**Background**

Small electronics workshops and repair labs solder surface-mount boards in short batches. They need a benchtop reflow oven with a drawer: lay the board in, push the drawer shut, and take it out soldered and cooled. The oven stands among other equipment and connects to the room's fume extraction.

**Goals**

- Take boards up to 250 x 180 mm and 35 mm tall, 1 kg in all, which lift straight up out of the open drawer.
- Bring boards to 250 °C for lead-free solder.
- Finish one board every 10 minutes, cooling included.
- Let the operator watch the solder melt with the drawer shut.
- Let a technician change a heater without taking out the whole hot chamber.

**Constraints**

- 2,000 ovens a year, at a factory cost of at most €450.
- At most 480 wide, 450 deep and 350 mm high with the drawer shut, and at most 23 kg, so that one person can place it.
- 220 V, 50 Hz, from a 10 A socket through an IEC 60320 C14 inlet.
- A 100 mm extraction hose pushes on at the rear. Extraction runs all day at 10 to 30 Pa of suction, also while the oven heats.
- A DE-9 serial socket for logging.
- Opening the drawer cuts both mains poles of the heating, whatever the software does. A separate limiter guards against overheating.
- The handle stays below 55 °C in a long hold at 250 °C, in a 25 °C room.
- The drawer withstands a 200 N pull on its handle when fully open.
- No opening in the case admits a 12 mm finger with the drawer shut.
- Indoor use. Flux fumes reach everything in the hot space.

**Design reasoning**

## What the board, socket and bench ask for

The board sets the drawer. I take a tray 300 x 250 mm with 225 of travel. Open, 198 mm lies free between the screw heads at the tray's front and the overhanging console, enough for a 180 mm board. The air probe hangs 40.8 above the tray floor and limits board height.

The socket gives 10 A. Heaters of 1600 W draw 1600 / 220 = 7.3 A; motors and electronics bring that to 7.8 A.

Three load cases matter: 1 kg on the tray, 200 N on the handle against the end stops, and a long hold at temperature. I design the hot parts for 280 °C.

## Choices weighed

| Question | Chosen | Alternative | Why it loses |
|---|---|---|---|
| Heaters | four 400 W quartz tubes, 56 apart | two of 800 W, 112 apart | each would carry 2.8 W/mm over the same length, twice the load on coil and glass |
| Insulation | 20 mm fibre | 40 mm | halves the loss, but makes the oven 352 high |
| Cooling | fan air through the chamber | open the drawer and wait | slow, and fumes go into the room |
| Exhaust | motor-driven damper | open outlet | at 30 Pa the bare outlet could pass 0.04 m³/s, about 6 kW of heat; a quarter of that takes nearly all the heaters give |
| Case sheet | 1.0 mm | 1.5 mm | about 0.8 m² of sheet: 3 kg more, which could bring the oven over 23 kg |
| Heater access | lid that lifts out | closed chamber | every heater change would mean removing the chamber |

## Spending the width from the tray outwards

From the middle, the tray ends at 150 mm, the liner's inner face is at 162, and fibre and steel shield end at 183.8. The ball slides lie outside that, from 187.3 to 200, so their grease stays out of the hot air. The case's inner face is at 211.5.

The chamber's surface is about 0.32 m². At 0.07 W/mK the fibre loses 0.07 x 0.32 x 220 / 0.02 = 246 W, which the heaters can spare.

## Heat from above, air in a loop

Each tube carries 400 W over 290 mm, or 1.4 W/mm. A 115 mm impeller draws air up through the slotted eye of a baffle and returns it through 96 holes, past the tubes. At 2500 rpm its tips run at 15 m/s. Its motor stands above the insulation. A slotted cage guards the front tube, the one nearest the mouth.

Hot air and flux touch mainly stainless steel, quartz, steatite, graphite and glass, plus four light aluminium flaps at the air inlet.

## Cold air in, fumes out, little heat lost between

A 120 mm fan at the rear left blows the gravity flaps open. Air enters, mostly over the tray, through 18 slots (8,600 mm²) and leaves at the rear right through a 97 mm hole (7,390 mm²) and a 99 mm spigot for the hose. The mains inlet sits above the cold side; the serial socket sits at the right.

The damper is a 96 mm disc in a 97.4 bore. The 0.7 gap keeps flux from gluing its rim to the bore, and leaves 213 mm² open. I estimate a loss of 120 W at 10 Pa and 210 W at 30 Pa. A steatite coupling keeps the spindle's heat from the motor.

## A hot door with a cool handle

The door is a steel pan, 15 mm of fibre, two panes and a stainless inner plate. Eight steatite bushes, 9 mm long, separate plate and pan. At 280 °C the plate grows 17e-6 x 135 x 260 = 0.6 mm at its outer screws; its slots allow 1.0.

The handle stands on phenolic pads and its screws, when centred in their holes, touch no steel. Each screw is 16 mm from a post that leads the pull to the tray. Two lugs on the tray catch behind the mouth, lapping it by 2.5 mm a side. At 100 N each, an ear sees 100 x 8 / (20 x 2² / 6) = 60 MPa.

Bare, the drawer front would average 80 °C, reach about 105 °C beside the window, and burn knuckles behind the handle. So a clear 3 mm polycarbonate screen stands 9 mm off it and wraps its sides, and air rises behind it. The screen also keeps heat in: I estimate 93 °C for the steel. Per m²K it takes 7 W from the steel and gives 10 to the room and 4 to the air behind it, at 35 °C. That makes (7 x 93 + 10 x 25 + 4 x 35) / 21 = 50 °C, and about 70 before the glass. Its eight screws are nylon, so that their heads stay cool.

The handle reaches 39 mm out, which leaves 21 for fingers before the screen. Its pads are 2.5 thick: they pass 0.6 of what 1.5 would, and the warmer steel drives 68 / 55 = 1.24 times as much, so the screen doesn't heat the handle. A label on the console warns of hot surfaces, since the open drawer bares tray and inner plate.

The slides' detents have to hold the door shut, without a latch. The soft seal pushes back with 0.85 m x 10 N/m = 8.5 N; I estimate the detents at 10 N. At 60 Pa the cooling fan adds 0.315 x 0.1 x 60 = 1.9 N, and the two together could push the door open.

## Cutting the heat without software

A striker on the right drawer rail presses a switch. The contactor's coil and the solid-state relay's input both take their 12 V through it, so an open drawer opens both poles. A 320 °C rod cut-out with hand reset stands in the live lead.

## What 2,000 a year allows

The cost aim rules out press tools for the large sheets. They are laser cut and folded; the slotted tray and baffle are punched on a turret. Folds need reliefs at their ends. Own tools are kept to the cast handle, pressed ceramics, extrusions, cut gaskets and the embossed overlay.

| Pieces | Material | Process |
|---|---|---|
| Case, drawer front | DC01, 1.0 (cover tongues 2.0) | laser, fold, powder coat |
| Brackets, shields, deck, shelf | galvanised steel | laser, fold |
| Liner, inner plate, lid roof, damper disc | 304 | laser, fold where needed |
| Tray, baffle | 304 | turret punch, fold |
| Chamber posts, door bushes, tube caps, coupling | steatite | press, fire |
| Insulation | ceramic fibre board | rout |
| Gaskets, pane spacer | glass felt | die cut |
| Handle | zinc | die cast, tap, chrome |
| Handle grip, heat sink | 6063 | extrude |
| Tubes; panes | quartz; borosilicate | cut |
| Door screen | clear polycarbonate | cut, drill, bend hot |
| Gland rings | graphite | turn |
| Door posts | S235 steel | turn, weld to the front, powder coat |

Bought: slides, heating coils, motors, fans, probe, cut-out, contactor, relay, 12 V supply, display, switches, inlet, sockets, door seal, warning label, feet and fasteners.

## Building from the inside out

1. Weld and coat the body; fit feet, slides and drawer switch.
2. Build the liner with insulation, jacket and damper.
3. Build the lid with motor, impeller, baffle, heaters and electronics shelf. Lower it onto the liner, then fit the damper motor.
4. Lower the chamber into the body, draw it against the front gasket and screw it from below.
5. Insert the drawer rails, then fit the rear panel.
6. Build the drawer, with the screen on before the handle, screw it to the rails and add the stop lugs.
7. Wire and close the console. Test earth and insulation, then run a profile.

## Check against the brief

| Target | Verdict |
|---|---|
| Board 250 x 180 x 35 | met: 286 between screw heads, 198 free to lift, 40.8 high |
| 1 kg load | to be tested: the tray hangs from the door alone, with about 2 N m at its front |
| 250 °C | to be tested; hot parts chosen for 280 |
| 10 minutes a board | to be tested; estimate 8 |
| View | to be tested: 140 x 40 window behind the clear screen, but only the glowing heaters light the board |
| Heater change | met, but 17 screws and several leads come off to free cover, rear panel and lid, and then a keeper, a bus bar and the nut at the heater's far end |
| Size | met: 449 x 412 x 312 of the 480 x 450 x 350 allowed, door screen and handle included |
| 23 kg | to be weighed; estimate 19 to 21 |
| 10 A, C14, DE-9 | met: 7.8 A |
| Hose and constant suction | 100 mm hose fits the 99 mm spigot; heating under suction to be tested |
| Drawer cut-off, limiter | cut-off met by the circuit; limiter not met yet: fitted, but it trips at 320 °C, above the 280 I design for; before release it needs a setting that a runaway test shows to keep the hot parts within 280, and that a normal 250 °C run doesn't trip |
| Handle below 55 °C | to be tested; estimate 49 |
| 200 N pull | to be tested; lugs 60 MPa, front estimated at 110; the tray's front brace sees 98 if its outer screws take the load, and more if the door flexes: 100 x 69 / 14.3 = 480 in the brace alone if its inner screws took it all. How the screws share the pull has to be worked out before release, and the brace made stiffer if they share it badly |
| 12 mm finger | met: widest slot 8, and 9 behind the door screen |
| €450 | not shown: folded sheet and bought units are chosen for it, but parts and assembly have to be priced at 2,000 a year |
| Flux fumes | to be tested: deposits could bind the damper's bearings, which have 0.2 play, or the flaps' ears |

Not settled: the detents' 10 N falls short of the 10.4 N from seal and cooling fan. Before release the drawer needs stronger detents or a softer seal, and then a test with the fan blowing.

Weak spots I accept:

- Strong suction costs heat: about 385 W at 100 Pa.
- The damper motor comes off before the lid goes back, and is fitted last.

One still to be tested: the door screen's 50 °C, and 70 before the glass, are estimates. A long hold at 250 °C has to show that it can be touched.

design.py (build123d, millimetres) builds the pieces and their assembly, and ends with product, the parts list, where each made piece names the folder of its shop programs. Its other words: bodies: what moves as one, the first standing still; joins: how the copies of a body hold; joints: a tree, each at 0 in the pose drawn; after: joints that move first; holds_by: the pair that keeps a setting, or hand, or load; flexible: thin and springy; stops: copies that meet at the end of a range; followers: pushed along until they touch; order: each copy with the way it comes from, and how far; show: about six seconds of the product at work; bends: pressed aside as the other moves; carries: the load of its use; yearly: how many are made in a year; spec: the ratings, loads, sizes and flows of such a product; drives: what moves each axis; tools: tool points with their payload; harnesses: wires and cables with their ends, holds and runs, cut to length. Part 1 of 5:

FILE: design.py
import math

from build123d import *


RIGHT, LEFT = (1, 0, 0), (-1, 0, 0)
BACK, FRONT = (0, 1, 0), (0, -1, 0)
UP, DOWN = (0, 0, 1), (0, 0, -1)
SIDES = (1, -1)
ABOVE = (Align.CENTER, Align.CENTER, Align.MIN)
BELOW = (Align.CENTER, Align.CENTER, Align.MAX)

# Standard fasteners and their holes
CLEAR_M2, CLEAR_M2_5, CLEAR_M3, CLEAR_M4 = 2.4, 2.9, 3.4, 4.5
SLEEVE_BORE, BOARD_HOLE = 5, 3.2
CLINCH_M3, CLINCH_M4, CLINCH_M5 = 4.2, 5.4, 6.4
STUD_M4, STANDOFF_M3 = 4, 4.2
PILOT, CLEAR_TAPPING = 2.6, 4  # for 3.5 tapping screws
NUT_M3, NUT_M4, WASHER_M3, WASHER_M4 = 2.4, 3.2, 0.5, 0.8  # heights
LOCK_M2_5, LOCK_M3, LOCK_M4 = 0.6, 0.8, 0.9  # DIN 127 B washers, pressed flat
WELD_NUT_FLATS, WELD_NUT_H, WELD_NUT_PILOT = 14, 6.5, 10.5  # DIN 929 M8
BUTTON_HEAD = (7.6, 2.2, 1.8)  # ISO 7380 M4: diameter, height, edge radius
CAP_HEAD = (7, 4, 0.4)  # ISO 4762 M4

# Case: y runs back from the shut front
WIDTH, DEPTH, HEIGHT = 425, 345, 312
HALF = WIDTH / 2
CASE_T, FLANGE = 1, 15
FOOT_D, FOOT_H, FOOT_SEAT = 25, 12, 3.4
FOOT_X, FOOT_IN = 184, 22
BASE_Z = FOOT_H + CASE_T
SILL_Z, NOSE_Z, KNEE_Z = 40, 165, 218
NOTCH = 20  # the recess between sill and nose, which takes the drawer front
NOSE_Y = -CASE_T  # the cover lies over the sides
SLOPE = 45
COVER_W, COVER_R = 422, 15
COVER_LIP, COVER_LIFT = 16, 20  # its rear lip, and the lift that clears it
BROW_Y = NOSE_Y + (HEIGHT - KNEE_Z) / math.tan(math.radians(SLOPE))
SLOPE_L = (HEIGHT - KNEE_Z) / math.sin(math.radians(SLOPE))
PANEL_Y = DEPTH - 2 * CASE_T  # inner face of the rear panel
PANEL_OUT = PANEL_Y + CASE_T
CLEAR_X = HALF - FLANGE - 1.5  # what is lowered into the body stays within this
VENT_L, VENT_W = 20, 4
VENT_COLUMNS, VENT_PITCH = 3, 25
VENT_ROWS, VENT_RISE = 9, 8
VENT_Y, VENT_Z = 42, 230  # middle of the lowest front slot
MOUTH_W, MOUTH_H, MOUTH_Z = 315, 100, 102
PORT_X, PORT_W, PORT_H = 192, 17, 45  # the slides' openings in the posts
FRAME_TOP = 195
TONGUE_X, TONGUE_Y, KEY_HOLE = 170, 12, 8.5  # the screws in the nose, and the holes that they are reached through
TONGUE_T, TONGUE_W, TONGUE_LEG = 2, 25, 15

# Console: x across, y up the slope from the knee, z out of the face
CONSOLE = Plane((0, NOSE_Y, KNEE_Z), RIGHT, (0, -math.sin(math.radians(SLOPE)), math.cos(math.radians(SLOPE))))
OVERLAY_W, OVERLAY_H, OVERLAY_T = 420, 120, 0.3
VIEW_X, VIEW_Y = 109, 76
VIEW_W, VIEW_H = 104, 39
VIEW_LAP, VIEW_T = 2, 1  # the window behind the overlay
LCD_W, LCD_H, BEZEL = 130, 65, (114, 48, 8.4)
LCD_HOLES, LCD_HEADER = (123, 57), (-25, 30)
KEY_XS, KEY_Y = (39, 70, 96, 122, 148), 33.5
KEY, KEY_R, KEY_PROUD = 13, 3, 0.6  # pads embossed in the film
KEY_PLAY = 1  # free film round each pad
TACT_H, TACT_BODY = 10.5, 3.5
PLUNGER_D, KEY_TRAVEL = 3.5, 0.25
LAMP_X, LAMP_YS, LAMP_D = 41, (81, 74.5), 3
LAMP_WINDOW, LAMP_WINDOW_Y = (9, 15), sum(LAMP_YS) / 2  # behind the overlay
LABEL_X, LABEL_Y, LABEL_SIDE, LABEL_T = -110, 50, 40, 0.2  # the heat warning
BOARD_T, STANDOFF_H, PILLAR_H, LAMP_SPACER = 1.6, 10, 11, 16
PILLAR_STUD, PILLAR_DEEP = 6, 7  # lengths of thread
CONTROLLER_X, CONTROLLER_W, CONTROLLER_H = 105, 148, 70
CONTROLLER_DEEP = STANDOFF_H + BOARD_T + PILLAR_H
KEYBOARD_X, KEYBOARD_Y = 93.5, 30.5
KEYBOARD_W, KEYBOARD_H = 147, 24
KEYBOARD_POST_XS = (26, 83, 135, 161)

# Drawer, sized as shut
STROKE = 225
DOOR_GAP = 1
DOOR_H = NOSE_Z - SILL_Z - 2 * DOOR_GAP
DOOR_Z = (NOSE_Z + SILL_Z) / 2
SCREEN_T, SCREEN_GAP = 3, STANDOFF_H - CASE_T  # the clear screen that keeps hands off the hot front
SCREEN_HOLE = 3.6  # screen and front grow 0.2 apart at the outer screws
WINDOW_W, WINDOW_H, WINDOW_R = 140, 40, 10
WINDOW_Z = 130
SEAL_W, SEAL_T, SEAL_GAP = 6, 3.5, 2.4
SEAL_OUT, SEAL_R = 4, 8  # its middle line, round the mouth
PLATE_T, PAD_T = 1.2, 15
PLATE_BACK = NOTCH - SEAL_GAP
PLATE_FRONT = PLATE_BACK - PLATE_T
PANE_T, PANE_LAP, PANE_R = 4, 6, 3
PANE_SPACER_T = 6
PANE_GASKET_T, PANE_BED = 1.5, 1.2  # free and squeezed
PANE_FRONT, PANE_BACK = CASE_T + PANE_BED, PLATE_FRONT - PANE_BED
BUSH_D, BUSH_L = 10, 9  # steatite, between the hot plate and each post
POST_D, POST_ROOM, POST_L = 12, 17, PLATE_FRONT - CASE_T - BUSH_L
POST_X, PANE_POST_X, HANDLE_POST_X = 135, 92, 80  # the last takes the handle's pull to the tray
GROWTH = 1.5  # room for hot stainless to move against what holds it
TRAY_HOLE = 5.5  # the tray grows by 0.5 at its outer screws
HANDLE_PITCH = 128  # M4 at 128, the furniture standard
HANDLE_Z, HANDLE_OUT, HANDLE_H = 82, 36.5, 14  # leaves 21 for fingers before the screen
HANDLE_PAD_W, HANDLE_PAD_T, HANDLE_PAD_HOLE = 9, 2.5, 4.2
HANDLE_LEG, HANDLE_BAR, HANDLE_R = 8, 6, 14
HANDLE_EDGE, GRIP_EDGE = 1.5, 1
GRIP_L, GRIP_T, GRIP_SEAM = 96, 1.5, 0.3
BEAD_R, BEAD_H, GROOVE_R, GRIP_GLUE = 2, 0.5, 2.2, 0.05  # the bead that locates the grip by its groove, and the bond line beside it
HANDLE_THREAD, HANDLE_CORE, HANDLE_DRAFT = 10, 14, 1
TRAY_W, TRAY_L, TRAY_H = 300, 250, 30
TRAY_T = 1
TRAY_Y, TRAY_Z = PLATE_BACK + TRAY_L / 2, 60
BRACE_T, BRACE_LEG, BRACE_H = 2, 25, 27
SLOT_L, SLOT_W = 62, 6.5
SLOT_PITCH, SLOT_COUNT = (70, 12.5), (4, 18)
ARM_T, ARM_H, ARM_END = 2, 20, 185
ARM_FOOT, ARM_FOOT_H, ARM_NECK = 25, 50, 7
ARM_POST_IN, ARM_POST_PITCH = 16, 36
LUG_L, LUG_H, LUG_Z = 35, 20, 79
LUG_HOLES = (15, 29)  # from its rear end
LUG_EAR = 10
LEAF_T, LEAF_W, LEAF_R = 0.6, 10, 3  # the leaf that earths the drawer
LEAF_X, LEAF_Y = 142, 36  # its nose, under the tray's plain border
LEAF_FOOT, LEAF_L = 20, 45
LEAF_LEAD, LEAF_DROP = 10, 7  # its tip stays under the tray's level when the drawer is out
LEAF_FREE = 5  # degrees further than it sits, for 4.5 N

# Ball slides, 12.7 side space
SLIDE_X, SLIDE_Y, SLIDE_Z = 200, 22, 80
SLIDE_L, SLIDE_DEEP, RAIL_T = 300, 12.7, 1.2
RAIL_HS = (42, 32, 22)  # cabinet, middle and drawer rail
MIDDLE_L, DRAWER_RAIL_L = 285, 297
MIDDLE_OUT, MIDDLE_WEB, CATCH_L = 25, 3.7, 14
BALL_D, BALL_DEEP = 4.5, 7.9
BALL_ZS = [(outer - 2 * RAIL_T + inner) / 4 for outer, inner in zip(RAIL_HS, RAIL_HS[1:])]
BUFFER_L, CATCH_PLAY = 4.9, 0.1
MIDDLE_RUN = MIDDLE_OUT + BUFFER_L + CATCH_PLAY
RAIL_HOLES = (44, 144)  # from the drawer rail's front end
RAIL_SLOT, RAIL_SPARE, RAIL_LANCE = 14, 24, 44  # from each screw
CABINET_HOLES = (37, 152, 267)
CABINET_LIP, BACK_STOP_H = 10, 14
DETENT_D, DETENT_NECK, DETENT_T = 15, 10, 5  # the rubber bulb that holds the drawer shut
DETENT_Y, DETENT_DEEP = 290, 8
PIP_D, PIP_Y, PIP_Z = 5, 293.5, 8.3  # pressed into the drawer rail's lips, they snap over the bulb
ARM_X = SLIDE_X - SLIDE_DEEP
BRACKET_T, BRACKET_L, BRACKET_TOP = 1.5, 286, 105
BRACKET_LIP, BRACKET_FOOT = 10, 16.5
BRACKET_Y = SLIDE_Y + CABINET_HOLES[1]
BRACKET_SCREW_X, BRACKET_PITCH = 191.5, 125

# Interlock switch: its lever lies across the path of a striker on the right drawer rail, so side play doesn't count
SWITCH_X, SWITCH_Y, SWITCH_PITCH = 199, 337, 9.5  # its two screws
SWITCH_POST = 8
SWITCH_L, SWITCH_T = 19.8, 6.4
SWITCH_FOOT, SWITCH_TOP = -2.9, 7.3  # from its screws
LEVER_HINGE = (-8.6, 7.6)
LEVER_L, LEVER_W = 35, 3.6
LEVER_LIFT, LEVER_STOP = 20, 19  # degrees; it switches after 7 and the shut drawer presses it by 13, which leaves 2.4 mm each way
EAR_W, EAR_L, EAR_END = 20, 15, SWITCH_Y + 3.5  # on the right slide bracket's lip
STRIKER_L, STRIKER_H, STRIKER_END = 72, 30, 326.5
STRIKER_HOLES = (242, 262)  # from the drawer rail's front end

# Chamber
LINER_T, MOUTH_T, LAP = 0.8, 2, 10
LINER_X, LINER_BACK = 162.8, 277  # outer faces
LINER_FLOOR, LINER_TOP = 49, 189  # the floor's outer face and the roof's inner face
ROOF_GASKET_T, ROOF_BED = 6, 5  # free and squeezed
RIM_Z, MOUTH_LIP = LINER_TOP - ROOF_BED, 13  # the liner's upper edge, and the mouth plate's flange there
GASKET_X, GASKET_T, GASKET_SQUEEZE = 181, 8, 1  # between front frame and mouth plate
FRAME_BACK = NOTCH + CASE_T
MOUTH_Y = FRAME_BACK + GASKET_T - GASKET_SQUEEZE
LINER_FRONT = MOUTH_Y + MOUTH_T
LUG_END = LINER_FRONT + STROKE + ARM_T
FIBRE = 20
FIBRE_FRONT = LINER_FRONT + 2 * LINER_T
AXIS_Y = 150  # middle of tubes and impeller
JACKET_T, JACKET_LIP, PAN_LIP = 0.8, 13, 12
SHIELD_T, SHIELD_FOOT, DECK_T = 1, 15, 1
JACKET_X, JACKET_Y = LINER_X + FIBRE, LINER_BACK + FIBRE
JACKET_END, SHIELD_X = JACKET_Y + JACKET_LIP, JACKET_X + SHIELD_T
LEDGE_X = JACKET_X + 7  # the screws in the shields' outward flanges
DRAW_Z, DRAW_EAR, CHAMBER_SLOT = 178, 20, 8  # the ears that are drawn up to the front frame, and the slots in the floor
PAN_Z, ROOF_Z = LINER_FLOOR - FIBRE, LINER_TOP + LINER_T
DECK_Z = ROOF_Z + FIBRE
DECK_TOP = DECK_Z + DECK_T
STAY_X, STAY_Y = 120, 85  # the bolts through floor and lid
CERAMIC_D, SPACER_D = 12, 8
BAFFLE_W, BAFFLE_L, PLENUM = 304, 212, 23
BAFFLE_HOLE, BAFFLE_PITCH, EYE_D = 8, 20, 80
BAFFLE_Z = LINER_TOP - PLENUM - LINER_T

# Cooling air: fan, shutter, inlet slots, chamber, damper, spigot
AIR_Z, DUCT_X, SPIGOT_X = 108, -85, 85  # cold air enters under the mains inlet; hot air leaves on the other side, past the probe
COOLER, COOLER_T, COOLER_PITCH = 120, 38, 105  # 120 fan frame
COOLER_GAP = 2.5  # keeps its blades out of a fingertip's reach
COOLER_Y = PANEL_Y - COOLER_GAP - COOLER_T
DUCT_W, DUCT_H, DUCT_L = 120, 110, 19.5
FLAPS, FLAP_PITCH = 4, 27
FLAP_W, FLAP_H, FLAP_T = 117, 26, 0.5
FLAP_EAR, FLAP_HEAD, FLAP_HOLE = (3.5, 2), 3, 2.5  # it hangs by two ears, so far under its upper edge
FLAP_Y, FLAP_SWING = LINER_BACK + DUCT_L - 3, (-8, 45)
FLAP_ZS = [AIR_Z + FLAP_H / 2 - FLAP_HEAD + FLAP_PITCH * (k - (FLAPS - 1) / 2) for k in range(FLAPS)]
FAN_HOLE, DUCT_GASKET_D, DUCT_GASKET_T = 110, 126, 6
AIR_SLOT, AIR_SLOT_PITCH, AIR_SLOTS = (55, 9), (58, 11.5), (2, 9)
OUTLET_D = 97  # the damper's disc goes in through it
SPIGOT_D, SPIGOT_OUT = 99, 28  # for 100 mm hose
GUARD_T, GUARD_SLOT, GUARD_PITCH = 1, 8, 10
SPIGOT_L = DEPTH + SPIGOT_OUT - GUARD_T - LINER_BACK
GRILLE_SLOT, GRILLE_PITCH = 5, 7.5

# Damper: a butterfly in the spigot, shut while the oven heats, so that fume extraction draws no heat out
DAMPER_Y, DAMPER_D, DAMPER_PITCH, DAMPER_SWING = 320, 96, 40, 90
SPINDLE_D, SPINDLE_FLAT, SPINDLE_PLAY = 5, 2, 0.2  # the disc lies so far before the axis
PIVOT_D, PIVOT_L = 3, 4
STOP_PIN_D, STOP_PIN_L = 3, 8
TANG_T, TANG_L = 3, 6  # the two flats on the spindle, and on the motor's shaft
COUPLING_D, COUPLING_L, COUPLING_Z = 12, 36, 185
SPINDLE_LOW, SPINDLE_HIGH = 0.05 + LINER_T - SPIGOT_D / 2, COUPLING_Z + TANG_L - AIR_Z  # shoulder and top, from the spigot's axis
STEPPER_D, STEPPER_H, STEPPER_OFFSET = 28, 19, 8
STEPPER_PITCH, STEPPER_EAR_W, STEPPER_EAR_T = 35, 7, 0.8
STEPPER_BOSS, STEPPER_SHAFT, STEPPER_BEARING = 9, 10, 5.5
STEPPER_BOX, STEPPER_LEAD = (14.6, 17, 16.5), 15  # its wire cover, and the height at which the lead leaves it

# Heaters: four of 400 W, 1.4 W a millimetre
TUBES, TUBE_PITCH, TUBE_Z = 4, 56, 146
TUBE_YS = [AXIS_Y + TUBE_PITCH * (k - (TUBES - 1) / 2) for k in range(TUBES)]
TUBE_D, TUBE_WALL, TUBE_L = 12, 1, 327
CAP_D, CAP_NOSE_D, CAP_BORE_L = 19, 10, 8
CAP_X, CAP_END, END_PLAY = 156, 187, 0.5
NOTCH_L, NOTCH_Z, NOTCH_PLAY = 204, 125, 0.5  # the sides are open from here up, so that the heaters lift out with the lid
SKIRT_X, SKIRT_Z, SKIRT_LEAD = LINER_X - LINER_T - 0.2, 117, (2.5, 7)  # the roof's skirts lap the notches
SKIRT_FRONT, SKIRT_BACK = MOUTH_Y + MOUTH_LIP + NOTCH_PLAY, LINER_BACK - LAP - NOTCH_PLAY
KEEPER_FLANGE, KEEPER_PITCH = 170, 112
CAGE_GAP, CAGE_LAP = 6, 8  # the guard round the front tube
CAGE_SLOT, CAGE_PITCH, CAGE_SLOTS = (18, 9), 12, 25
COIL_D, COIL_WIRE, COIL_L = 9.6, 0.4, 290
TERMINAL_END = 195
BUS_W, BUS_T, BUS_TAIL, BUS_RISE = 10, 0.8, 12, 30
TAB_W, TAB_L = 6.3, 9  # 6.3 x 0.8 push-on tab
BAR_X, BAR_Y, BAR_TOP = CAP_END + NUT_M3 + BUS_T / 2, TUBE_YS[-1] + BUS_TAIL, TUBE_Z + BUS_RISE + TAB_L

# Lid
IMPELLER_D, IMPELLER_T, IMPELLER_Z = 115, 1, 185
BLADES, BLADE_IN, BLADE_H = 10, 33, 14
DISC_D, SPOKE_W = 60, 7
HUB_D, HUB_L, HUB_CHAMFER = 16, 12, 0.3
HUB_SPIGOT, HUB_SPIGOT_L = 10, 2
SET_SCREW_ANGLES = (0, 3 * 360 / BLADES)  # both between blades; the first bears on the shaft's flat, the second locks it
SET_SCREW_L, LOCKING_SCREW_L = 6, 5
SHAFT_D, SHAFT_L, SHAFT_FLAT = 5, 60, 2  # the flat lies so far from the axis
SLINGER_D, SLINGER_H, SLINGER_Z = 60, 4, 213  # it fans the shaft and the lower bearing
MOTOR_W, MOTOR_H, MOTOR_STACK = 61, 64, 20  # frame 61
MOTOR_TOP, MOTOR_BORE, MOTOR_COIL = 22, 30, 11
MOTOR_BEARING, MOTOR_FRONT, MOTOR_FEET = 16, 14, 2
MOTOR_Z, MOTOR_STUDS, MOTOR_STUD_L = 232, 48, 8
BRIDGE_SPAN, BRIDGE_W, HAT_FOOT = 76, 36, 17
GLAND_D, GLAND_BORE, GLAND_H = 14, 5.2, 5  # the rings that close the roof round shaft and stems
GLAND_POCKET, GLAND_DEEP, GLAND_WAY = 16, 5.5, 11  # their pockets in the insulation, and the bore above
PROBE_X, STEM_D, PROBE_L = 75, 5, 115
PROBE_BARE, PROBE_BEAD = 10, 1  # its open junction
PROBE_THREAD, PROBE_SPRING = 8, 40  # M8 x 1
CUTOUT_X, CUTOUT_PITCH, CUTOUT_EAR = -130, 48, 1
CUTOUT_BODY, CUTOUT_STEM = (30, 34, 24), 80
GLANDS = [(x, AXIS_Y) for x in (0, PROBE_X, CUTOUT_X)]

# Electrics on the shelf and the rear panel
SHELF_W, SHELF_L = 330, 124
SHELF_Y, SHELF_Z, UNITS_Y = 253, 226, 250
WING_W, WING_Y, WING_LEG = 40, 100, 14  # the shelf's wing holds the contactor off the hot deck, on a narrow leg
TAIL_W, TAIL_Y = 56, 336  # its tail carries the damper's motor
CONTACTOR_X, CONTACTOR_Y, CONTACTOR_PITCH, CONTACTOR_EAR = -85, 145, 60, 2
CONTACTOR_BODY = (33.5, 50.5, 36)
POWER_X, FAN_BOARD_X, SINK_X, SUPPLY_X = -114, -55, 12, 128
POWER_W, FAN_BOARD_W = 60, 52
SHELF_BOARD_L, BOARD_MARGIN = 72, 5
SINK_L, SINK_W, SINK_H = 80, 50, 30
SINK_SLAB, SINK_FIN, SINK_FINS = 6, 2.5, 6
SINK_FOOT, SINK_FOOT_T = 13, 3
RELAY_L, RELAY_W, RELAY_H = 60, 45, 23
RELAY_BASE, RELAY_PITCH = 3, 47.6
SUPPLY_L, SUPPLY_W, SUPPLY_H = 62.5, 51, 28
SUPPLY_PITCH = 39
INLET_X, INLET_Z = -150, 268
INLET_CUT, INLET_PITCH, INLET_T = (27.5, 47.5), 40, 3  # IEC 60320 C14
INLET_WELL, INLET_BEVEL = (24.3, 16.3, 17), 5  # IEC 60320 C14
INLET_PIN, POLE_PIN_L, EARTH_PIN_L = (2, 4), 12, 15  # IEC 60320 C14: the earth pin makes first and breaks last
ROCKER_UP, ROCKER_TILT = 14, 9
SERIAL_X, SERIAL_Z = 178, 270
SERIAL_CUT, SERIAL_PITCH, SERIAL_T = (20.5, 11.4, 3.3), 25, 1  # DE-9 to IEC 60807-3, mounted from behind
SERIAL_NOSE, SERIAL_SHELL = (16.3, 7.9, 2.5), (19.3, 10.7, 2.5)  # DE-9: width, height, corner radius
JACK_H, JACK_THREAD, JACK_DEEP = 5, 2.85, 4  # 4-40 UNC, for the locking screws of a DE-9 plug
BREATHER, BREATHER_T, BREATHER_PITCH = 60, 15, 50  # 60 fan frame
BREATHER_Z = 255

# Circuit; the plugs' places are on their boards
MAINS_V, HEATER_A = 220, 7.3
MOTOR_A, COOLER_A, SUPPLY_A, COIL_A, PHASE_A, CONTROLLER_A = 0.26, 0.13, 0.1, 0.16, 0.06, 0.67
POWER_PLUGS = {"J1": (-24, 0.5), "J2": (-4, 30), "J3": (17, -6), "J4": (17, 18), "J5": (17, 6), "J6": (6, -29)}
FAN_PLUGS = {"J1": (0, 29), "J2": (3, -30.5)}
CONTROLLER_PLUGS = {"J1": (-50, 16), "J2": (-50, 28), "J3": (-66, 18), "J4": (-66, 8), "J5": (38, -20), "J6": (50, 14), "J9": (-47, 4), "J10": (-16, 4)}
KEY_PLUG_X = (KEY_XS[0] + KEY_XS[1]) / 2
KEY_LINES = ["KEY_POWER", "KEY_RUN", "KEY_UP", "KEY_DOWN", "KEY_SET"]
DRIVE_LINES = ["+12V", "COOLER", "MOTOR"]
FAN_LINES = ["L_FUSED", "L_COOLER", "L_MOTOR"]
PHASE_LINES = [f"PHASE_{letter}" for letter in "ABCD"]

# Terminals of the bought units
INLET_DEEP, INLET_TAB, SWITCH_TABS = 25, 8, (10, 10)
SOCKET_DOWN, POLE_PITCH, EARTH_UP = 13.5, 14, 4
RELAY_TERMINALS, RELAY_FLOOR = (48.6, 25.4), 14
SUPPLY_TERMINAL, SUPPLY_STEP, SUPPLY_FLOOR = 7.62, 14, 12
MOTOR_TABS, MOTOR_TAB_L = 18, 8
COIL_OUT = MOTOR_H - MOTOR_TOP - 0.1 * MOTOR_W
CUTOUT_TABS = 20
CONTACTOR_TABS, CONTACTOR_ROWS = 16, {"out": -19, "in": 0, "coil": 19}
FAN_BOSS, FAN_BOSS_X, FAN_THREAD = 10, -35, 8  # the cooling fan's earth boss
SERIAL_PIN, SERIAL_ROW, SERIAL_DEEP = 2.77, 1.42, 7
SERIAL_CUPS = PANEL_Y - SERIAL_T - SERIAL_DEEP

# What holds the wiring
TIE_SLOT, TIE_SPAN = (6, 2.5), 7  # slots in the shelf
REAR_LANE, FRONT_LANE, LEFT_LANE = 305, 200, -154
SHELF_TIES = {
    **{name: ((x, REAR_LANE), RIGHT) for name, x in {"heater": -135, "board": -90, "relay": -25, "supply": 55, "right": 150}.items()},
    **{name: ((LEFT_LANE, y), BACK) for name, y in {"left rear": 275, "left front": 225}.items()},
    **{name: ((x, FRONT_LANE), RIGHT) for name, x in {"cutout": -120, "motor": -85, "drive": -25, "input": 45, "console": 115}.items()},
    "damper rear": ((135, 284), RIGHT), "damper front": ((150, FRONT_LANE), BACK),
}
MOUNT_W, MOUNT_T, MOUNT_H = 19, 2, 4.5
WALL_X, WALL_RISER_Y, WALL_LANE_Z = HALF - CASE_T, 322, 270  # the signal wires' way on the right wall
CLIP_D, CLIP_W, CLIP_T = 3, 10, 1.2
CLIP_GAP, CLIP_REACH = 0.2, 9.5
CLIP_UP = CLIP_D / 2 + CLIP_T
PROBE_CLIP = (112, 110)
GROMMET_D, GROMMET_HOLE, GROMMET_BORE, GROMMET_LIP = 11, 8, 5, 1.5
RING_T, TAG_REACH, TAG_H = 0.8, 8, 12
SIDE_SCREW = (100, -9)  # up the console and under its face: the screw in the left side; inside it takes the cover's earth lead


def seat(at, way):
    """The place of a fastener: where it bears, and the way its head points."""
    return Plane(at, z_dir=way).location


def behind(seats, depth):
    """The same places from the far side of so much material."""
    return [place * Pos(0, 0, -depth) * Rot(180, 0, 0) for place in seats]


def raised(seats, height):
    return [place * Pos(0, 0, height) for place in seats]


def corners(wide, high):
    return [(a * wide / 2, b * high / 2) for a in SIDES for b in SIDES]


def board_holes(wide):
    return corners(wide - 2 * BOARD_MARGIN, SHELF_BOARD_L - 2 * BOARD_MARGIN)


def on_console(x, y, z=0):
    return CONSOLE.location * Pos(x, y, z)


def on_panel(x, z):
    """Outside of the rear panel, with y up."""
    return Plane((x, PANEL_OUT, z), LEFT, BACK).location


# Where fasteners sit; the pieces take their holes from the same lists. Right-hand ones come first.
FOOT_SEATS = [seat((s * FOOT_X, y, FOOT_H), DOWN) for s in SIDES for y in (FOOT_IN, DEPTH - FOOT_IN)]
PANEL_SEATS = [on_panel(s * (HALF - 9), z) for s in SIDES for z in (45, 165, 285)] + [on_panel(s * 70, FOOT_H + 9) for s in SIDES]
COVER_SEATS = [seat((k * TONGUE_X, DEPTH, HEIGHT - 10), BACK) for k in (1, 0, -1)]
NOSE_SEATS = [seat((s * TONGUE_X, TONGUE_Y, FRAME_TOP - CASE_T), DOWN) for s in SIDES]
BRACKET_SEATS = [seat((s * BRACKET_SCREW_X, BRACKET_Y + k * BRACKET_PITCH, FOOT_H), DOWN) for s in SIDES for k in (-1, 0, 1)]
CABINET_SEATS = [seat((s * (SLIDE_X - RAIL_T), SLIDE_Y + y, SLIDE_Z), (-s, 0, 0)) for s in SIDES for y in CABINET_HOLES]
RAIL_SEATS = [seat((s * (ARM_X + RAIL_T), SLIDE_Y + y, SLIDE_Z), (s, 0, 0)) for s in SIDES for y in RAIL_HOLES]
STRIKER_SEATS = [seat((ARM_X + RAIL_T, SLIDE_Y + y, SLIDE_Z), RIGHT) for y in STRIKER_HOLES]
CHAMBER_SEATS = [seat((s * (JACKET_X - 7.5), y, FOOT_H), DOWN) for s in SIDES for y in (75, 265)]
DRAW_SEATS = [seat((s * LEDGE_X, NOTCH, DRAW_Z), FRONT) for s in SIDES]
PAN_SEATS = [seat((s * SHIELD_X, y, PAN_Z - 7), (s, 0, 0)) for s in SIDES for y in (45, 165, 285)]
JACKET_SEATS = [seat((s * SHIELD_X, JACKET_Y + 7, z), (s, 0, 0)) for s in SIDES for z in (45, 185)]
DECK_SEATS = [seat((s * LEDGE_X, y, DECK_TOP), UP) for s in SIDES for y in (38, 300)]
KEEPER_SEATS = [seat((s * LEDGE_X, AXIS_Y + k * KEEPER_PITCH / 2, DECK_TOP), UP) for s in SIDES for k in SIDES]
STAYS = [(x, AXIS_Y + y) for x, y in corners(2 * STAY_X, 2 * STAY_Y)]
FLOOR_SEATS = [seat((x, y, LINER_FLOOR + LINER_T), UP) for x, y in STAYS]
BAFFLE_SEATS = [seat((x, y, BAFFLE_Z), DOWN) for x, y in STAYS]
BRIDGE_SEATS = [seat((0, AXIS_Y + s * (BRIDGE_SPAN + HAT_FOOT) / 2, DECK_Z), UP) for s in SIDES]
SHELF_SEATS = [seat((x, SHELF_Y + y, DECK_Z), UP) for x, y in corners(SHELF_W + HAT_FOOT, SHELF_L / 2)] + [seat((CONTACTOR_X, WING_Y - HAT_FOOT / 2, DECK_Z), UP)]
MOTOR_SEATS = [seat((0, AXIS_Y + s * MOTOR_STUDS / 2, MOTOR_Z - BRACKET_T), DOWN) for s in SIDES]
HUB_SEATS = [Rot(0, 0, angle) * seat((HUB_D / 2, 0, -k * HUB_L / 3), RIGHT) for k, angle in enumerate(SET_SCREW_ANGLES, 1)]
CUTOUT_SEATS = [seat((CUTOUT_X, AXIS_Y + s * CUTOUT_PITCH / 2, DECK_Z), UP) for s in SIDES]
CONTACTOR_SEATS = [seat((CONTACTOR_X, CONTACTOR_Y + s * CONTACTOR_PITCH / 2, SHELF_Z - DECK_T), UP) for s in SIDES]
STEPPER_SEATS = [seat((SPIGOT_X + s * STEPPER_PITCH / 2, DAMPER_Y - STEPPER_OFFSET, SHELF_Z), UP) for s in SIDES]
DAMPER_SEATS = [seat((0, -SPINDLE_FLAT, s * DAMPER_PITCH / 2), FRONT) for s in SIDES]
STOP_PIN_SEAT = seat((-SPIGOT_D / 2, 0, DAMPER_Y - LINER_BACK - SPINDLE_FLAT + STOP_PIN_D / 2), LEFT)
SPIGOT_HOLES = [(seat((0, s * SPIGOT_D / 2, DAMPER_Y - LINER_BACK), (0, s, 0)), d + SPINDLE_PLAY) for s, d in zip(SIDES, (PIVOT_D, SPINDLE_D))] + [(STOP_PIN_SEAT, STOP_PIN_D)]
GROMMET_SEATS = [seat((s * BAR_X, BAR_Y, DECK_TOP), UP) for s in SIDES]
TERMINAL_SEATS = [seat((s * CAP_END, y, TUBE_Z), (s, 0, 0)) for s in SIDES for y in TUBE_YS]
SINK_SEATS = [seat((SINK_X + s * (SINK_W + SINK_FOOT) / 2, UNITS_Y, SHELF_Z - DECK_T), UP) for s in SIDES]
RELAY_SEATS = [seat((SINK_X, UNITS_Y + s * RELAY_PITCH / 2, SHELF_Z + SINK_H + RELAY_BASE), UP) for s in SIDES]
SUPPLY_SEATS = [seat((SUPPLY_X + s * SUPPLY_PITCH / 2, UNITS_Y, SHELF_Z - DECK_T), DOWN) for s in SIDES]
POWER_SEATS = [seat((middle + x, UNITS_Y + y, SHELF_Z - DECK_T), UP) for middle, wide in ((POWER_X, POWER_W), (FAN_BOARD_X, FAN_BOARD_W)) for x, y in board_holes(wide)]
COOLER_SEATS = [on_panel(DUCT_X + x, AIR_Z + z) for x, z in corners(COOLER_PITCH, COOLER_PITCH)]
BREATHER_SEATS = [on_panel(SINK_X + x, BREATHER_Z + z) for x, z in corners(BREATHER_PITCH, BREATHER_PITCH)]
INLET_SEATS = [on_panel(INLET_X + s * INLET_PITCH / 2, INLET_Z) for s in SIDES]
SERIAL_SEATS = [on_panel(SERIAL_X + s * SERIAL_PITCH / 2, SERIAL_Z) for s in SIDES]
LCD_SEATS = behind([on_console(VIEW_X + x, VIEW_Y + y) for x, y in corners(*LCD_HOLES)], 0)
KEYBOARD_SEATS = behind([on_console(x, KEY_Y) for x in KEYBOARD_POST_XS], 0)
EARTH_SEATS = {
    "shell": seat((9 - HALF, PANEL_Y, 225), FRONT),
    "deck": seat((-162, 150, DECK_Z), UP),
    "panel": seat((-95, PANEL_OUT, 265), FRONT),
    "cover": behind([on_console(LEFT_LANE, 105)], 0)[0],
    "shelf": seat((62, 235, SHELF_Z - DECK_T), UP),
    "fan": seat((-170, PANEL_OUT, 205), FRONT),
}
EARTH_WASHERS = {name: place * Pos(0, 0, DECK_T if name in ("deck", "shelf") else CASE_T) for name, place in EARTH_SEATS.items()}
SIDE_SEAT = Plane(on_console(-HALF, *SIDE_SCREW).position, -CONSOLE.y_dir, LEFT).location
EARTH_WASHERS["side"] = behind([SIDE_SEAT], CASE_T)[0]
EARTH_TABS = raised([EARTH_WASHERS["cover"], EARTH_WASHERS["side"]], WASHER_M4)
BOND_SEAT = EARTH_WASHERS["panel"] * Pos(0, 0, WASHER_M4 + RING_T + NUT_M4)  # over the inlet's earth, which has a nut to itself
PROBE_CLIP_SEAT = Plane((*PROBE_CLIP, DECK_Z), FRONT, UP).location
CLIP = PROBE_CLIP_SEAT * Pos(0, 0, DECK_T)
DECK_STUDS = [*BRIDGE_SEATS, *SHELF_SEATS, *CUTOUT_SEATS, PROBE_CLIP_SEAT]
FAN_EARTH_SEAT = seat((DUCT_X + FAN_BOSS_X, COOLER_Y + COOLER_T / 2, AIR_Z + COOLER / 2), UP)
MOUNT_SEATS = {  # x runs along the cable
    "cooler low": Plane((-45, PANEL_Y, 215), UP, FRONT),
    "cooler high": Plane((-45, PANEL_Y, 265), UP, FRONT),
    "case fan": Plane((SINK_X + 70, PANEL_Y, BREATHER_Z + 20), RIGHT, FRONT),
    "wall rear": Plane((WALL_X, 280, WALL_LANE_Z), BACK, LEFT),
    "wall front": Plane((WALL_X, 200, WALL_LANE_Z), BACK, LEFT),
    "riser low": Plane((WALL_X, WALL_RISER_Y, 150), UP, LEFT),
    "riser high": Plane((WALL_X, WALL_RISER_Y, 225), UP, LEFT),
}
SWITCH = Plane((SWITCH_X, SWITCH_Y, BRACKET_TOP - BRACKET_T - SWITCH_POST - SWITCH_T), LEFT, UP)
SWITCH_SEATS = [SWITCH.location * Pos(s * SWITCH_PITCH / 2, 0) for s in SIDES]
BUSH_SEATS = [seat((s * x, CASE_T + POST_L, z), BACK) for x, z in ((PANE_POST_X, WINDOW_Z), (POST_X, WINDOW_Z), (POST_X, HANDLE_Z), (HANDLE_POST_X, HANDLE_Z)) for s in SIDES]
ARM_SEATS = [seat((s * (ARM_X - ARM_POST_IN), CASE_T + POST_L, SLIDE_Z + k * ARM_POST_PITCH / 2), BACK) for s in SIDES for k in SIDES]
POST_SEATS = raised(BUSH_SEATS + ARM_SEATS, -POST_L)
HANDLE_SEATS = [Plane((s * HANDLE_PITCH / 2, CASE_T, HANDLE_Z), RIGHT, BACK).location for s in SIDES]
SCREEN_SEATS = [seat((x, CASE_T, DOOR_Z + z), FRONT) for wide in (200, 400) for x, z in corners(wide, 104)]
PLATE_SEATS = raised(BUSH_SEATS[:4], BUSH_L + PLATE_T)
TRAY_SEATS = raised(BUSH_SEATS[4:], BUSH_L + PLATE_T + TRAY_T)
LUG_SEATS = [seat((s * (TRAY_W / 2 - TRAY_T), LUG_END - y, LUG_Z), (-s, 0, 0)) for s in SIDES for y in LUG_HOLES]


# Features that the pieces share

def front_plane(y):
    """Sketches read as (x, z); a positive extrusion goes to the front."""
    return Plane.XZ.offset(-y)


def span(u0, u1, v0, v1, mode=Mode.ADD):
    """A rectangle by its edges, in the sketch being built."""
    with Locations(((u0 + u1) / 2, (v0 + v1) / 2)):
        Rectangle(abs(u1 - u0), abs(v1 - v0), mode=mode)


def pierce(seats, d, depth=3):
    with Locations(*seats):
        Hole(d / 2, depth)


def bent(plane, t, *path):
    """Section of a bent strip. The corners (u, v) follow one face, with the metal on their left; a third number is an inside radius other than t."""
    face = [Vector(c[:2]) for c in path]
    lefts = [Vector(UP).cross(b - a).normalized() for a, b in zip(face, face[1:])]
    other = [p + (m + n) * (t / (1 + m.dot(n))) for p, m, n in zip(face, [lefts[0], *lefts], [*lefts, lefts[-1]])]
    with BuildSketch(plane) as section:
        Polygon(*face, *other[::-1], align=None)
        for k in range(1, len(path) - 1):
            r = path[k][2] if len(path[k]) > 2 else t
            outer, inner = (face[k], other[k]) if lefts[k - 1].cross(lefts[k]).Z > 0 else (other[k], face[k])
            fillet(section.vertices().sort_by_distance(inner)[0], r)
            fillet(section.vertices().sort_by_distance(outer)[0], r + t)
    return section.sketch


def fold(start, end, web, leg, high, t, relief=(2.5, 2.5)):
    """A square flange, inside radius t, on the part being built. start and end lie on the sharp outer corner; web and leg point away from it; the reliefs at the two ends are so many t wide."""
    start, run = Vector(start), Vector(end) - Vector(start)
    along = run.normalized()
    plane = Plane(start, web, Vector(web).cross(Vector(leg)))
    for at, deep, length in ((start, 2 * t, run.length), (start, 2.5 * t, -relief[0] * t), (start + run, 2.5 * t, relief[1] * t)):
        with BuildSketch(Plane(at, plane.x_dir, plane.z_dir)) as room:
            span(0, deep, 0, t)
        extrude(room.sketch, length, dir=along, mode=Mode.SUBTRACT)
    extrude(bent(plane, t, (0, high), (0, 0), (3 * t, 0)), run.length, dir=along)


def rim(plane, wide, long, high, t, edges="NSEW", inset=2.5):
    """Flanges toward +z of the plane, on those edges of a plate that is centred on it; they stop inset x t short of the corners."""
    for name, (a, b) in zip("EWNS", ((1, 0), (-1, 0), (0, 1), (0, -1))):
        if name in edges:
            middle, half = Vector(a * wide / 2, b * long / 2), Vector(b * (wide / 2 - inset * t), a * (long / 2 - inset * t))
            ends = [plane.from_local_coords(middle + half * s) for s in SIDES]
            fold(*ends, plane.x_dir * -a + plane.y_dir * -b, plane.z_dir, high, t, (inset, inset))


def hat(plane, wide, high, t):
    """Section of a bridge that stands on two feet."""
    return bent(plane, t, (wide / 2 + HAT_FOOT, t), (wide / 2, t), (wide / 2, high), (-wide / 2, high), (-wide / 2, t), (-wide / 2 - HAT_FOOT, t))


def mouth(mode=Mode.SUBTRACT, margin=0):
    with Locations((0, MOUTH_Z)):
        RectangleRounded(MOUTH_W + 2 * margin, MOUTH_H + 2 * margin, 2, mode=mode)


def window(mode=Mode.SUBTRACT):
    with Locations((0, WINDOW_Z)):
        RectangleRounded(WINDOW_W, WINDOW_H, WINDOW_R, mode=mode)


def grille(x, z, d, slot=GRILLE_SLOT, pitch=GRILLE_PITCH, rows=None):
    """Two banks of slots that fill a circle."""
    rows = rows or int(d / pitch) - 1
    for k in range(rows):
        rise = (k - (rows - 1) / 2) * pitch
        length = round(math.sqrt(d * d / 4 - rise * rise)) - 2
        with Locations(*[(x + s * (length / 2 + 1.5), z + rise) for s in SIDES]):
            SlotOverall(length, slot, mode=Mode.SUBTRACT)


def dee(wide, high, r):
    """The outline of a D-sub shell, whose sides lean by 10 degrees."""
    with BuildSketch() as outline:
        Trapezoid(wide + 2 * r * (1 / math.tan(math.radians(40)) - 1), high, 80, rotation=180)
        fillet(outline.vertices(), r)
    return outline.sketch


def heater_notch(play=0, mode=Mode.SUBTRACT):
    """The opening in the chamber's sides, as (y, z) in the sketch being built."""
    with Locations((AXIS_Y, DECK_Z)):
        RectangleRounded(NOTCH_L - 2 * play, 2 * (DECK_Z - NOTCH_Z - play), 6 - play, mode=mode)


# Case

def make_body_shell():
    t, lean, r = CASE_T, math.tan(math.radians(SLOPE / 2)), COVER_R - CASE_T
    top, knee, brow, uphill = HEIGHT - t, KNEE_Z - t * lean, BROW_Y + t * lean, CONSOLE.y_dir
    with BuildPart() as shell:
        extrude(bent(Plane.XZ, t, (0, FOOT_H), (HALF, FOOT_H), (HALF, top)), PANEL_Y, dir=BACK)
        with BuildSketch(Plane.YZ) as side:
            Polygon((0, FOOT_H), (PANEL_Y, FOOT_H), (PANEL_Y, top), (brow, top), (0, knee), (0, NOSE_Z), (NOTCH, NOSE_Z), (NOTCH, SILL_Z), (0, SILL_Z), align=None)
            for corner, radius in (((brow, top), r), ((0, knee), r), ((0, SILL_Z), 2 * t), ((NOTCH, SILL_Z), t)):
                fillet(side.vertices().sort_by_distance(corner)[0], radius)
            with Locations(*[(VENT_Y + i * VENT_PITCH + j * VENT_RISE * uphill.Y / uphill.Z, VENT_Z + j * VENT_RISE) for i in range(VENT_COLUMNS) for j in range(VENT_ROWS)]):
                SlotOverall(VENT_L, VENT_W, mode=Mode.SUBTRACT)
        extrude(amount=HALF, mode=Mode.INTERSECT)
        with BuildSketch(front_plane(PANEL_Y)):  # corner relief between the rear flanges
            span(CLEAR_X, HALF, FOOT_H, FOOT_H + 3 * t)
        extrude(amount=2.5 * t, mode=Mode.SUBTRACT)
        # Flanges under nose, console and roof; a small relief stays at each of their ends
        fold((HALF, 0, NOSE_Z + COVER_LIFT + 2 * t), (HALF, 0, knee - r * lean), BACK, LEFT, FLANGE, t, (1, 1))
        fold(Vector(HALF, 0, knee) + uphill * r * lean, Vector(HALF, brow, top) - uphill * r * lean, -CONSOLE.z_dir, LEFT, FLANGE, t, (1, 1))
        fold((HALF, brow + r * lean, top), (HALF, PANEL_Y - 2.5 * t, top), DOWN, LEFT, FLANGE, t, (1, 2.5))
        fold((HALF, PANEL_Y, FOOT_H + 3 * t), (HALF, PANEL_Y, top - 2.5 * t), FRONT, LEFT, FLANGE, t)
        mirror(about=Plane.YZ)
        fold((-CLEAR_X, PANEL_Y, FOOT_H), (CLEAR_X, PANEL_Y, FOOT_H), FRONT, UP, FLANGE, t)
        pierce(PANEL_SEATS, CLINCH_M4)
        pierce(FOOT_SEATS, CLINCH_M5)
        pierce([*BRACKET_SEATS, SIDE_SEAT], CLEAR_M4)
        with BuildSketch(*[Plane(place.position) for place in CHAMBER_SEATS]):
            SlotOverall(CHAMBER_SLOT, CLEAR_M4, rotation=90)
        extrude(amount=t, mode=Mode.SUBTRACT)
        pierce([EARTH_SEATS["shell"]], STUD_M4)
    return shell.part


def make_front_frame():
    t = CASE_T
    with BuildPart() as frame:
        extrude(bent(Plane.YZ, t, (NOTCH + t - FLANGE, FRAME_TOP - t), (NOTCH, FRAME_TOP - t), (NOTCH, SILL_Z), (0, SILL_Z), (0, BASE_Z)), HALF - t, both=True)
        fillet(frame.edges().filter_by(Axis.Y).group_by(Axis.Z)[0], t)  # clears the shell's bends
        with BuildSketch(front_plane(NOTCH)):
            mouth(Mode.ADD)
            with Locations(*[(s * PORT_X, SLIDE_Z) for s in SIDES]):
                RectangleRounded(PORT_W, PORT_H, t / 2)
        extrude(amount=-t, mode=Mode.SUBTRACT)
        pierce(NOSE_SEATS + DRAW_SEATS, CLEAR_M4)
    return frame.part

def make_top_cover():
    t, r = CASE_T, COVER_R - CASE_T
    with BuildPart() as cover:
        section = bent(Plane.YZ, t, (DEPTH, HEIGHT - COVER_LIP), (DEPTH, HEIGHT), (BROW_Y, HEIGHT, r), (NOSE_Y, KNEE_Z, r), (NOSE_Y, NOSE_Z), (NOSE_Y + NOTCH, NOSE_Z))
        extrude(section, COVER_W / 2, both=True)
        with BuildSketch(CONSOLE):
            with Locations((VIEW_X, VIEW_Y)):
                RectangleRounded(VIEW_W + 2 * VIEW_LAP + 0.6, VIEW_H + 2 * VIEW_LAP + 0.6, 1)
            with Locations(*[(x, KEY_Y) for x in KEY_XS]):
                RectangleRounded(KEY + 2 * KEY_PLAY, KEY + 2 * KEY_PLAY, KEY_R + KEY_PLAY)
            with Locations((LAMP_X, LAMP_WINDOW_Y)):
                RectangleRounded(LAMP_WINDOW[0] + 0.6, LAMP_WINDOW[1] + 0.6, 1)
        extrude(amount=-t, mode=Mode.SUBTRACT)
        with BuildSketch(Plane.XY.offset(NOSE_Z)):  # the nose passes the draw screws' heads
            with Locations(*[(s * LEDGE_X, NOTCH) for s in SIDES]):
                RectangleRounded(12, 9, 1)
        extrude(amount=t, mode=Mode.SUBTRACT)
        pierce(LCD_SEATS + KEYBOARD_SEATS, STANDOFF_M3)
        pierce([EARTH_SEATS["cover"]], STUD_M4)
        pierce(COVER_SEATS, CLEAR_M4)
        pierce([Pos(s * TONGUE_X, TONGUE_Y, NOSE_Z) for s in SIDES], KEY_HOLE)
    return cover.part


def make_cover_tongue():
    """Spot welded inside the nose, it lies on the front frame and is screwed down from below."""
    with BuildPart() as tongue:
        extrude(bent(Plane.YZ, TONGUE_T, (0, TONGUE_LEG), (0, 0), (NOTCH, 0)), TONGUE_W / 2, both=True)
        chamfer(tongue.edges().filter_by(Axis.Z).group_by(Axis.Y)[-1], 3)
        pierce([Pos(0, TONGUE_Y)], CLINCH_M4)
    return tongue.part


def make_rear_panel():
    t, serial = CASE_T, dee(*SERIAL_CUT)
    with BuildPart() as panel:
        with BuildSketch(front_plane(PANEL_OUT)) as face:
            span(-COVER_W / 2, COVER_W / 2, FOOT_H + 0.5, HEIGHT - t)
            fillet(face.vertices().group_by(Axis.Y)[0], 2)
            grille(DUCT_X, AIR_Z, COOLER - 5)
            grille(SINK_X, BREATHER_Z, BREATHER - 3)
            with Locations((SPIGOT_X, AIR_Z)):
                Circle(SPIGOT_D / 2 + 2, mode=Mode.SUBTRACT)
            with Locations((INLET_X, INLET_Z)):
                RectangleRounded(*INLET_CUT, 2, mode=Mode.SUBTRACT)
            with Locations((SERIAL_X, SERIAL_Z)):
                add(serial, mode=Mode.SUBTRACT)
        extrude(amount=t)
        fold((-CLEAR_X, PANEL_OUT, HEIGHT - t), (CLEAR_X, PANEL_OUT, HEIGHT - t), DOWN, FRONT, FLANGE, t, (FLANGE, FLANGE))
        pierce(PANEL_SEATS + COOLER_SEATS + BREATHER_SEATS, CLEAR_M4)
        pierce(INLET_SEATS, CLEAR_M3)
        pierce(SERIAL_SEATS, BOARD_HOLE)
        pierce(COVER_SEATS, CLINCH_M4)
        pierce([EARTH_SEATS["panel"], EARTH_SEATS["fan"]], STUD_M4)
    return panel.part


def make_left_slide_bracket():
    """The slide lies on x = 0; the foot points to -x."""
    t, high = BRACKET_T, BRACKET_TOP - BASE_Z
    with BuildPart() as bracket:
        extrude(bent(Plane.XZ, t, (t - BRACKET_FOOT, 0), (t, 0), (t, high - t), (BRACKET_LIP, high - t)), BRACKET_L / 2, both=True)
        pierce([seat((0, SLIDE_Y + y - BRACKET_Y, SLIDE_Z - BASE_Z), LEFT) for y in CABINET_HOLES], CLINCH_M4)
        pierce([Pos(BRACKET_SCREW_X - SLIDE_X, k * BRACKET_PITCH) for k in (-1, 0, 1)], CLINCH_M4)
    return bracket.part


def make_right_slide_bracket():
    """Its lip runs on to an ear behind the slide, under which the interlock switch hangs."""
    plain, end = make_left_slide_bracket(), EAR_END - BRACKET_Y
    with BuildPart() as bracket:
        add(plain)
        with BuildSketch(Plane.XY.offset(BRACKET_TOP - BASE_Z)) as ear:
            span(2 * BRACKET_T, BRACKET_LIP, BRACKET_L / 2, end)
            span(BRACKET_LIP - EAR_W, BRACKET_LIP, end - EAR_L, end)
            fillet(ear.vertices().filter_by_position(Axis.Y, end - EAR_L, end), 2)
            with Locations((SWITCH_X - SLIDE_X, SWITCH_Y - BRACKET_Y)), GridLocations(SWITCH_PITCH, 0, 2, 1):
                Circle(CLEAR_M2 / 2, mode=Mode.SUBTRACT)
        extrude(amount=-BRACKET_T)
    return bracket.part


# Console

def key_pads():
    """The room under the film's embossed keys."""
    with BuildPart() as pads:
        for x in KEY_XS:
            for z, flare in ((0, KEY_PROUD), (KEY_PROUD, 0)):
                with BuildSketch(Plane((x, KEY_Y, z))):
                    RectangleRounded(KEY + 2 * flare, KEY + 2 * flare, KEY_R + flare)
            loft()
    return pads.part


def make_overlay(embossed=True):
    """One film, unbroken over the keys; clear windows are bonded behind its other openings."""
    pads = key_pads()
    with BuildPart() as overlay:
        with BuildSketch():
            with Locations((0, SLOPE_L / 2)):
                RectangleRounded(OVERLAY_W, OVERLAY_H, 0.5)
            with Locations((VIEW_X, VIEW_Y)):
                RectangleRounded(VIEW_W, VIEW_H, 1.5, mode=Mode.SUBTRACT)
            with Locations(*[(LAMP_X, y) for y in LAMP_YS]):
                Circle(LAMP_D / 2 + 0.2, mode=Mode.SUBTRACT)
        extrude(amount=OVERLAY_T)
        if embossed:
            for z, mode in ((OVERLAY_T, Mode.ADD), (0, Mode.SUBTRACT)):
                with Locations((0, 0, z)):
                    add(pads, mode=mode)
    return overlay.part


def make_display_window():
    with BuildPart() as pane:
        with BuildSketch():
            RectangleRounded(VIEW_W + 2 * VIEW_LAP, VIEW_H + 2 * VIEW_LAP, 1)
        extrude(amount=VIEW_T)
    return pane.part


def make_lamp_window():
    with BuildPart() as pane:
        with BuildSketch():
            RectangleRounded(*LAMP_WINDOW, 1)
        extrude(amount=VIEW_T)
    return pane.part


def make_controller_board():
    """Its parts and plugs face into the case; the display and the lamps stand on its underside."""
    with BuildPart() as board:
        with BuildSketch():
            RectangleRounded(CONTROLLER_W, CONTROLLER_H, 2)
            with Locations(*[(CONTROLLER_X - VIEW_X + x, y) for x, y in corners(*LCD_HOLES)]):
                Circle(BOARD_HOLE / 2, mode=Mode.SUBTRACT)
        extrude(amount=BOARD_T)
    return board.part


def make_key_board():
    with BuildPart() as board:
        with BuildSketch():
            RectangleRounded(KEYBOARD_W, KEYBOARD_H, 2)
            with Locations(*[(x - KEYBOARD_X, KEY_Y - KEYBOARD_Y) for x in KEYBOARD_POST_XS]):
                Circle(BOARD_HOLE / 2, mode=Mode.SUBTRACT)
        extrude(amount=BOARD_T)
    return board.part


# Drawer

def make_drawer_front():
    t = CASE_T
    with BuildPart() as front:
        with BuildSketch(front_plane(t)):
            with Locations((0, DOOR_Z)):
                Rectangle(WIDTH, DOOR_H)
            window()
        extrude(amount=t)
        rim(Plane((0, 0, DOOR_Z), RIGHT, BACK), WIDTH, DOOR_H, NOTCH, t)
        with BuildSketch(front_plane(NOTCH)):  # the flanges run on to the corners, where small reliefs stay
            for a, b in corners(2, 2):
                span(a * (HALF - 3 * t), a * HALF, DOOR_Z + b * (DOOR_H / 2 - t), DOOR_Z + b * DOOR_H / 2)
                span(a * (HALF - t), a * HALF, DOOR_Z + b * (DOOR_H / 2 - 3 * t), DOOR_Z + b * (DOOR_H / 2 - t - 0.2))
        extrude(amount=NOTCH - 2 * t)
        pierce(HANDLE_SEATS, SLEEVE_BORE)
        pierce(SCREEN_SEATS, STANDOFF_M3)
    return front.part


def make_door_screen():
    """Clear, and bent round the front's sides, it keeps hands off hot steel and glass; air rises behind it."""
    x, y = HALF + SCREEN_GAP + SCREEN_T, -SCREEN_GAP - SCREEN_T
    with BuildPart() as screen:
        extrude(bent(Plane.XY.offset(DOOR_Z), SCREEN_T, (-x, NOTCH), (-x, y), (x, y), (x, NOTCH)), DOOR_H / 2, both=True)
        fillet(screen.edges().filter_by(Axis.X).group_by(Axis.Y)[-1], 5)
        with BuildSketch(front_plane(y + SCREEN_T)):  # the handle's legs pass through
            with Locations(*[(s * HANDLE_PITCH / 2, HANDLE_Z) for s in SIDES]):
                RectangleRounded(HANDLE_LEG + 2 * GROWTH, HANDLE_H + 2 * GROWTH, 2)
        extrude(amount=SCREEN_T, mode=Mode.SUBTRACT)
        pierce(raised(SCREEN_SEATS, STANDOFF_H), SCREEN_HOLE, 2 * SCREEN_T)
    return screen.part


def make_door_post():
    with BuildPart() as post:
        Cylinder(POST_D / 2, POST_L, align=ABOVE)
        Hole(2)  # M4 through
    return post.part


def make_door_bush():
    """It breaks the path of heat from the inner plate to the front."""
    with BuildPart() as bush:
        Cylinder(BUSH_D / 2, BUSH_L, align=ABOVE)
        chamfer(bush.edges().filter_by(GeomType.CIRCLE), 0.5)
        Hole(SLEEVE_BORE / 2)
    return bush.part


def make_handle_pad():
    """One on each side of the front, so that neither the handle nor its screw touches the steel."""
    with BuildPart() as pad:
        with BuildSketch():
            RectangleRounded(HANDLE_PAD_W, HANDLE_H, HANDLE_EDGE)
        extrude(amount=HANDLE_PAD_T)
        Hole(HANDLE_PAD_HOLE / 2)
    return pad.part


def grip_bead(radius, mode):
    """The bead along the handle, or the grip's groove for it."""
    with Locations(seat((0, GRIP_T - HANDLE_OUT - BEAD_H + radius, 0), RIGHT)):
        Cylinder(radius, GRIP_L + 2, mode=mode)
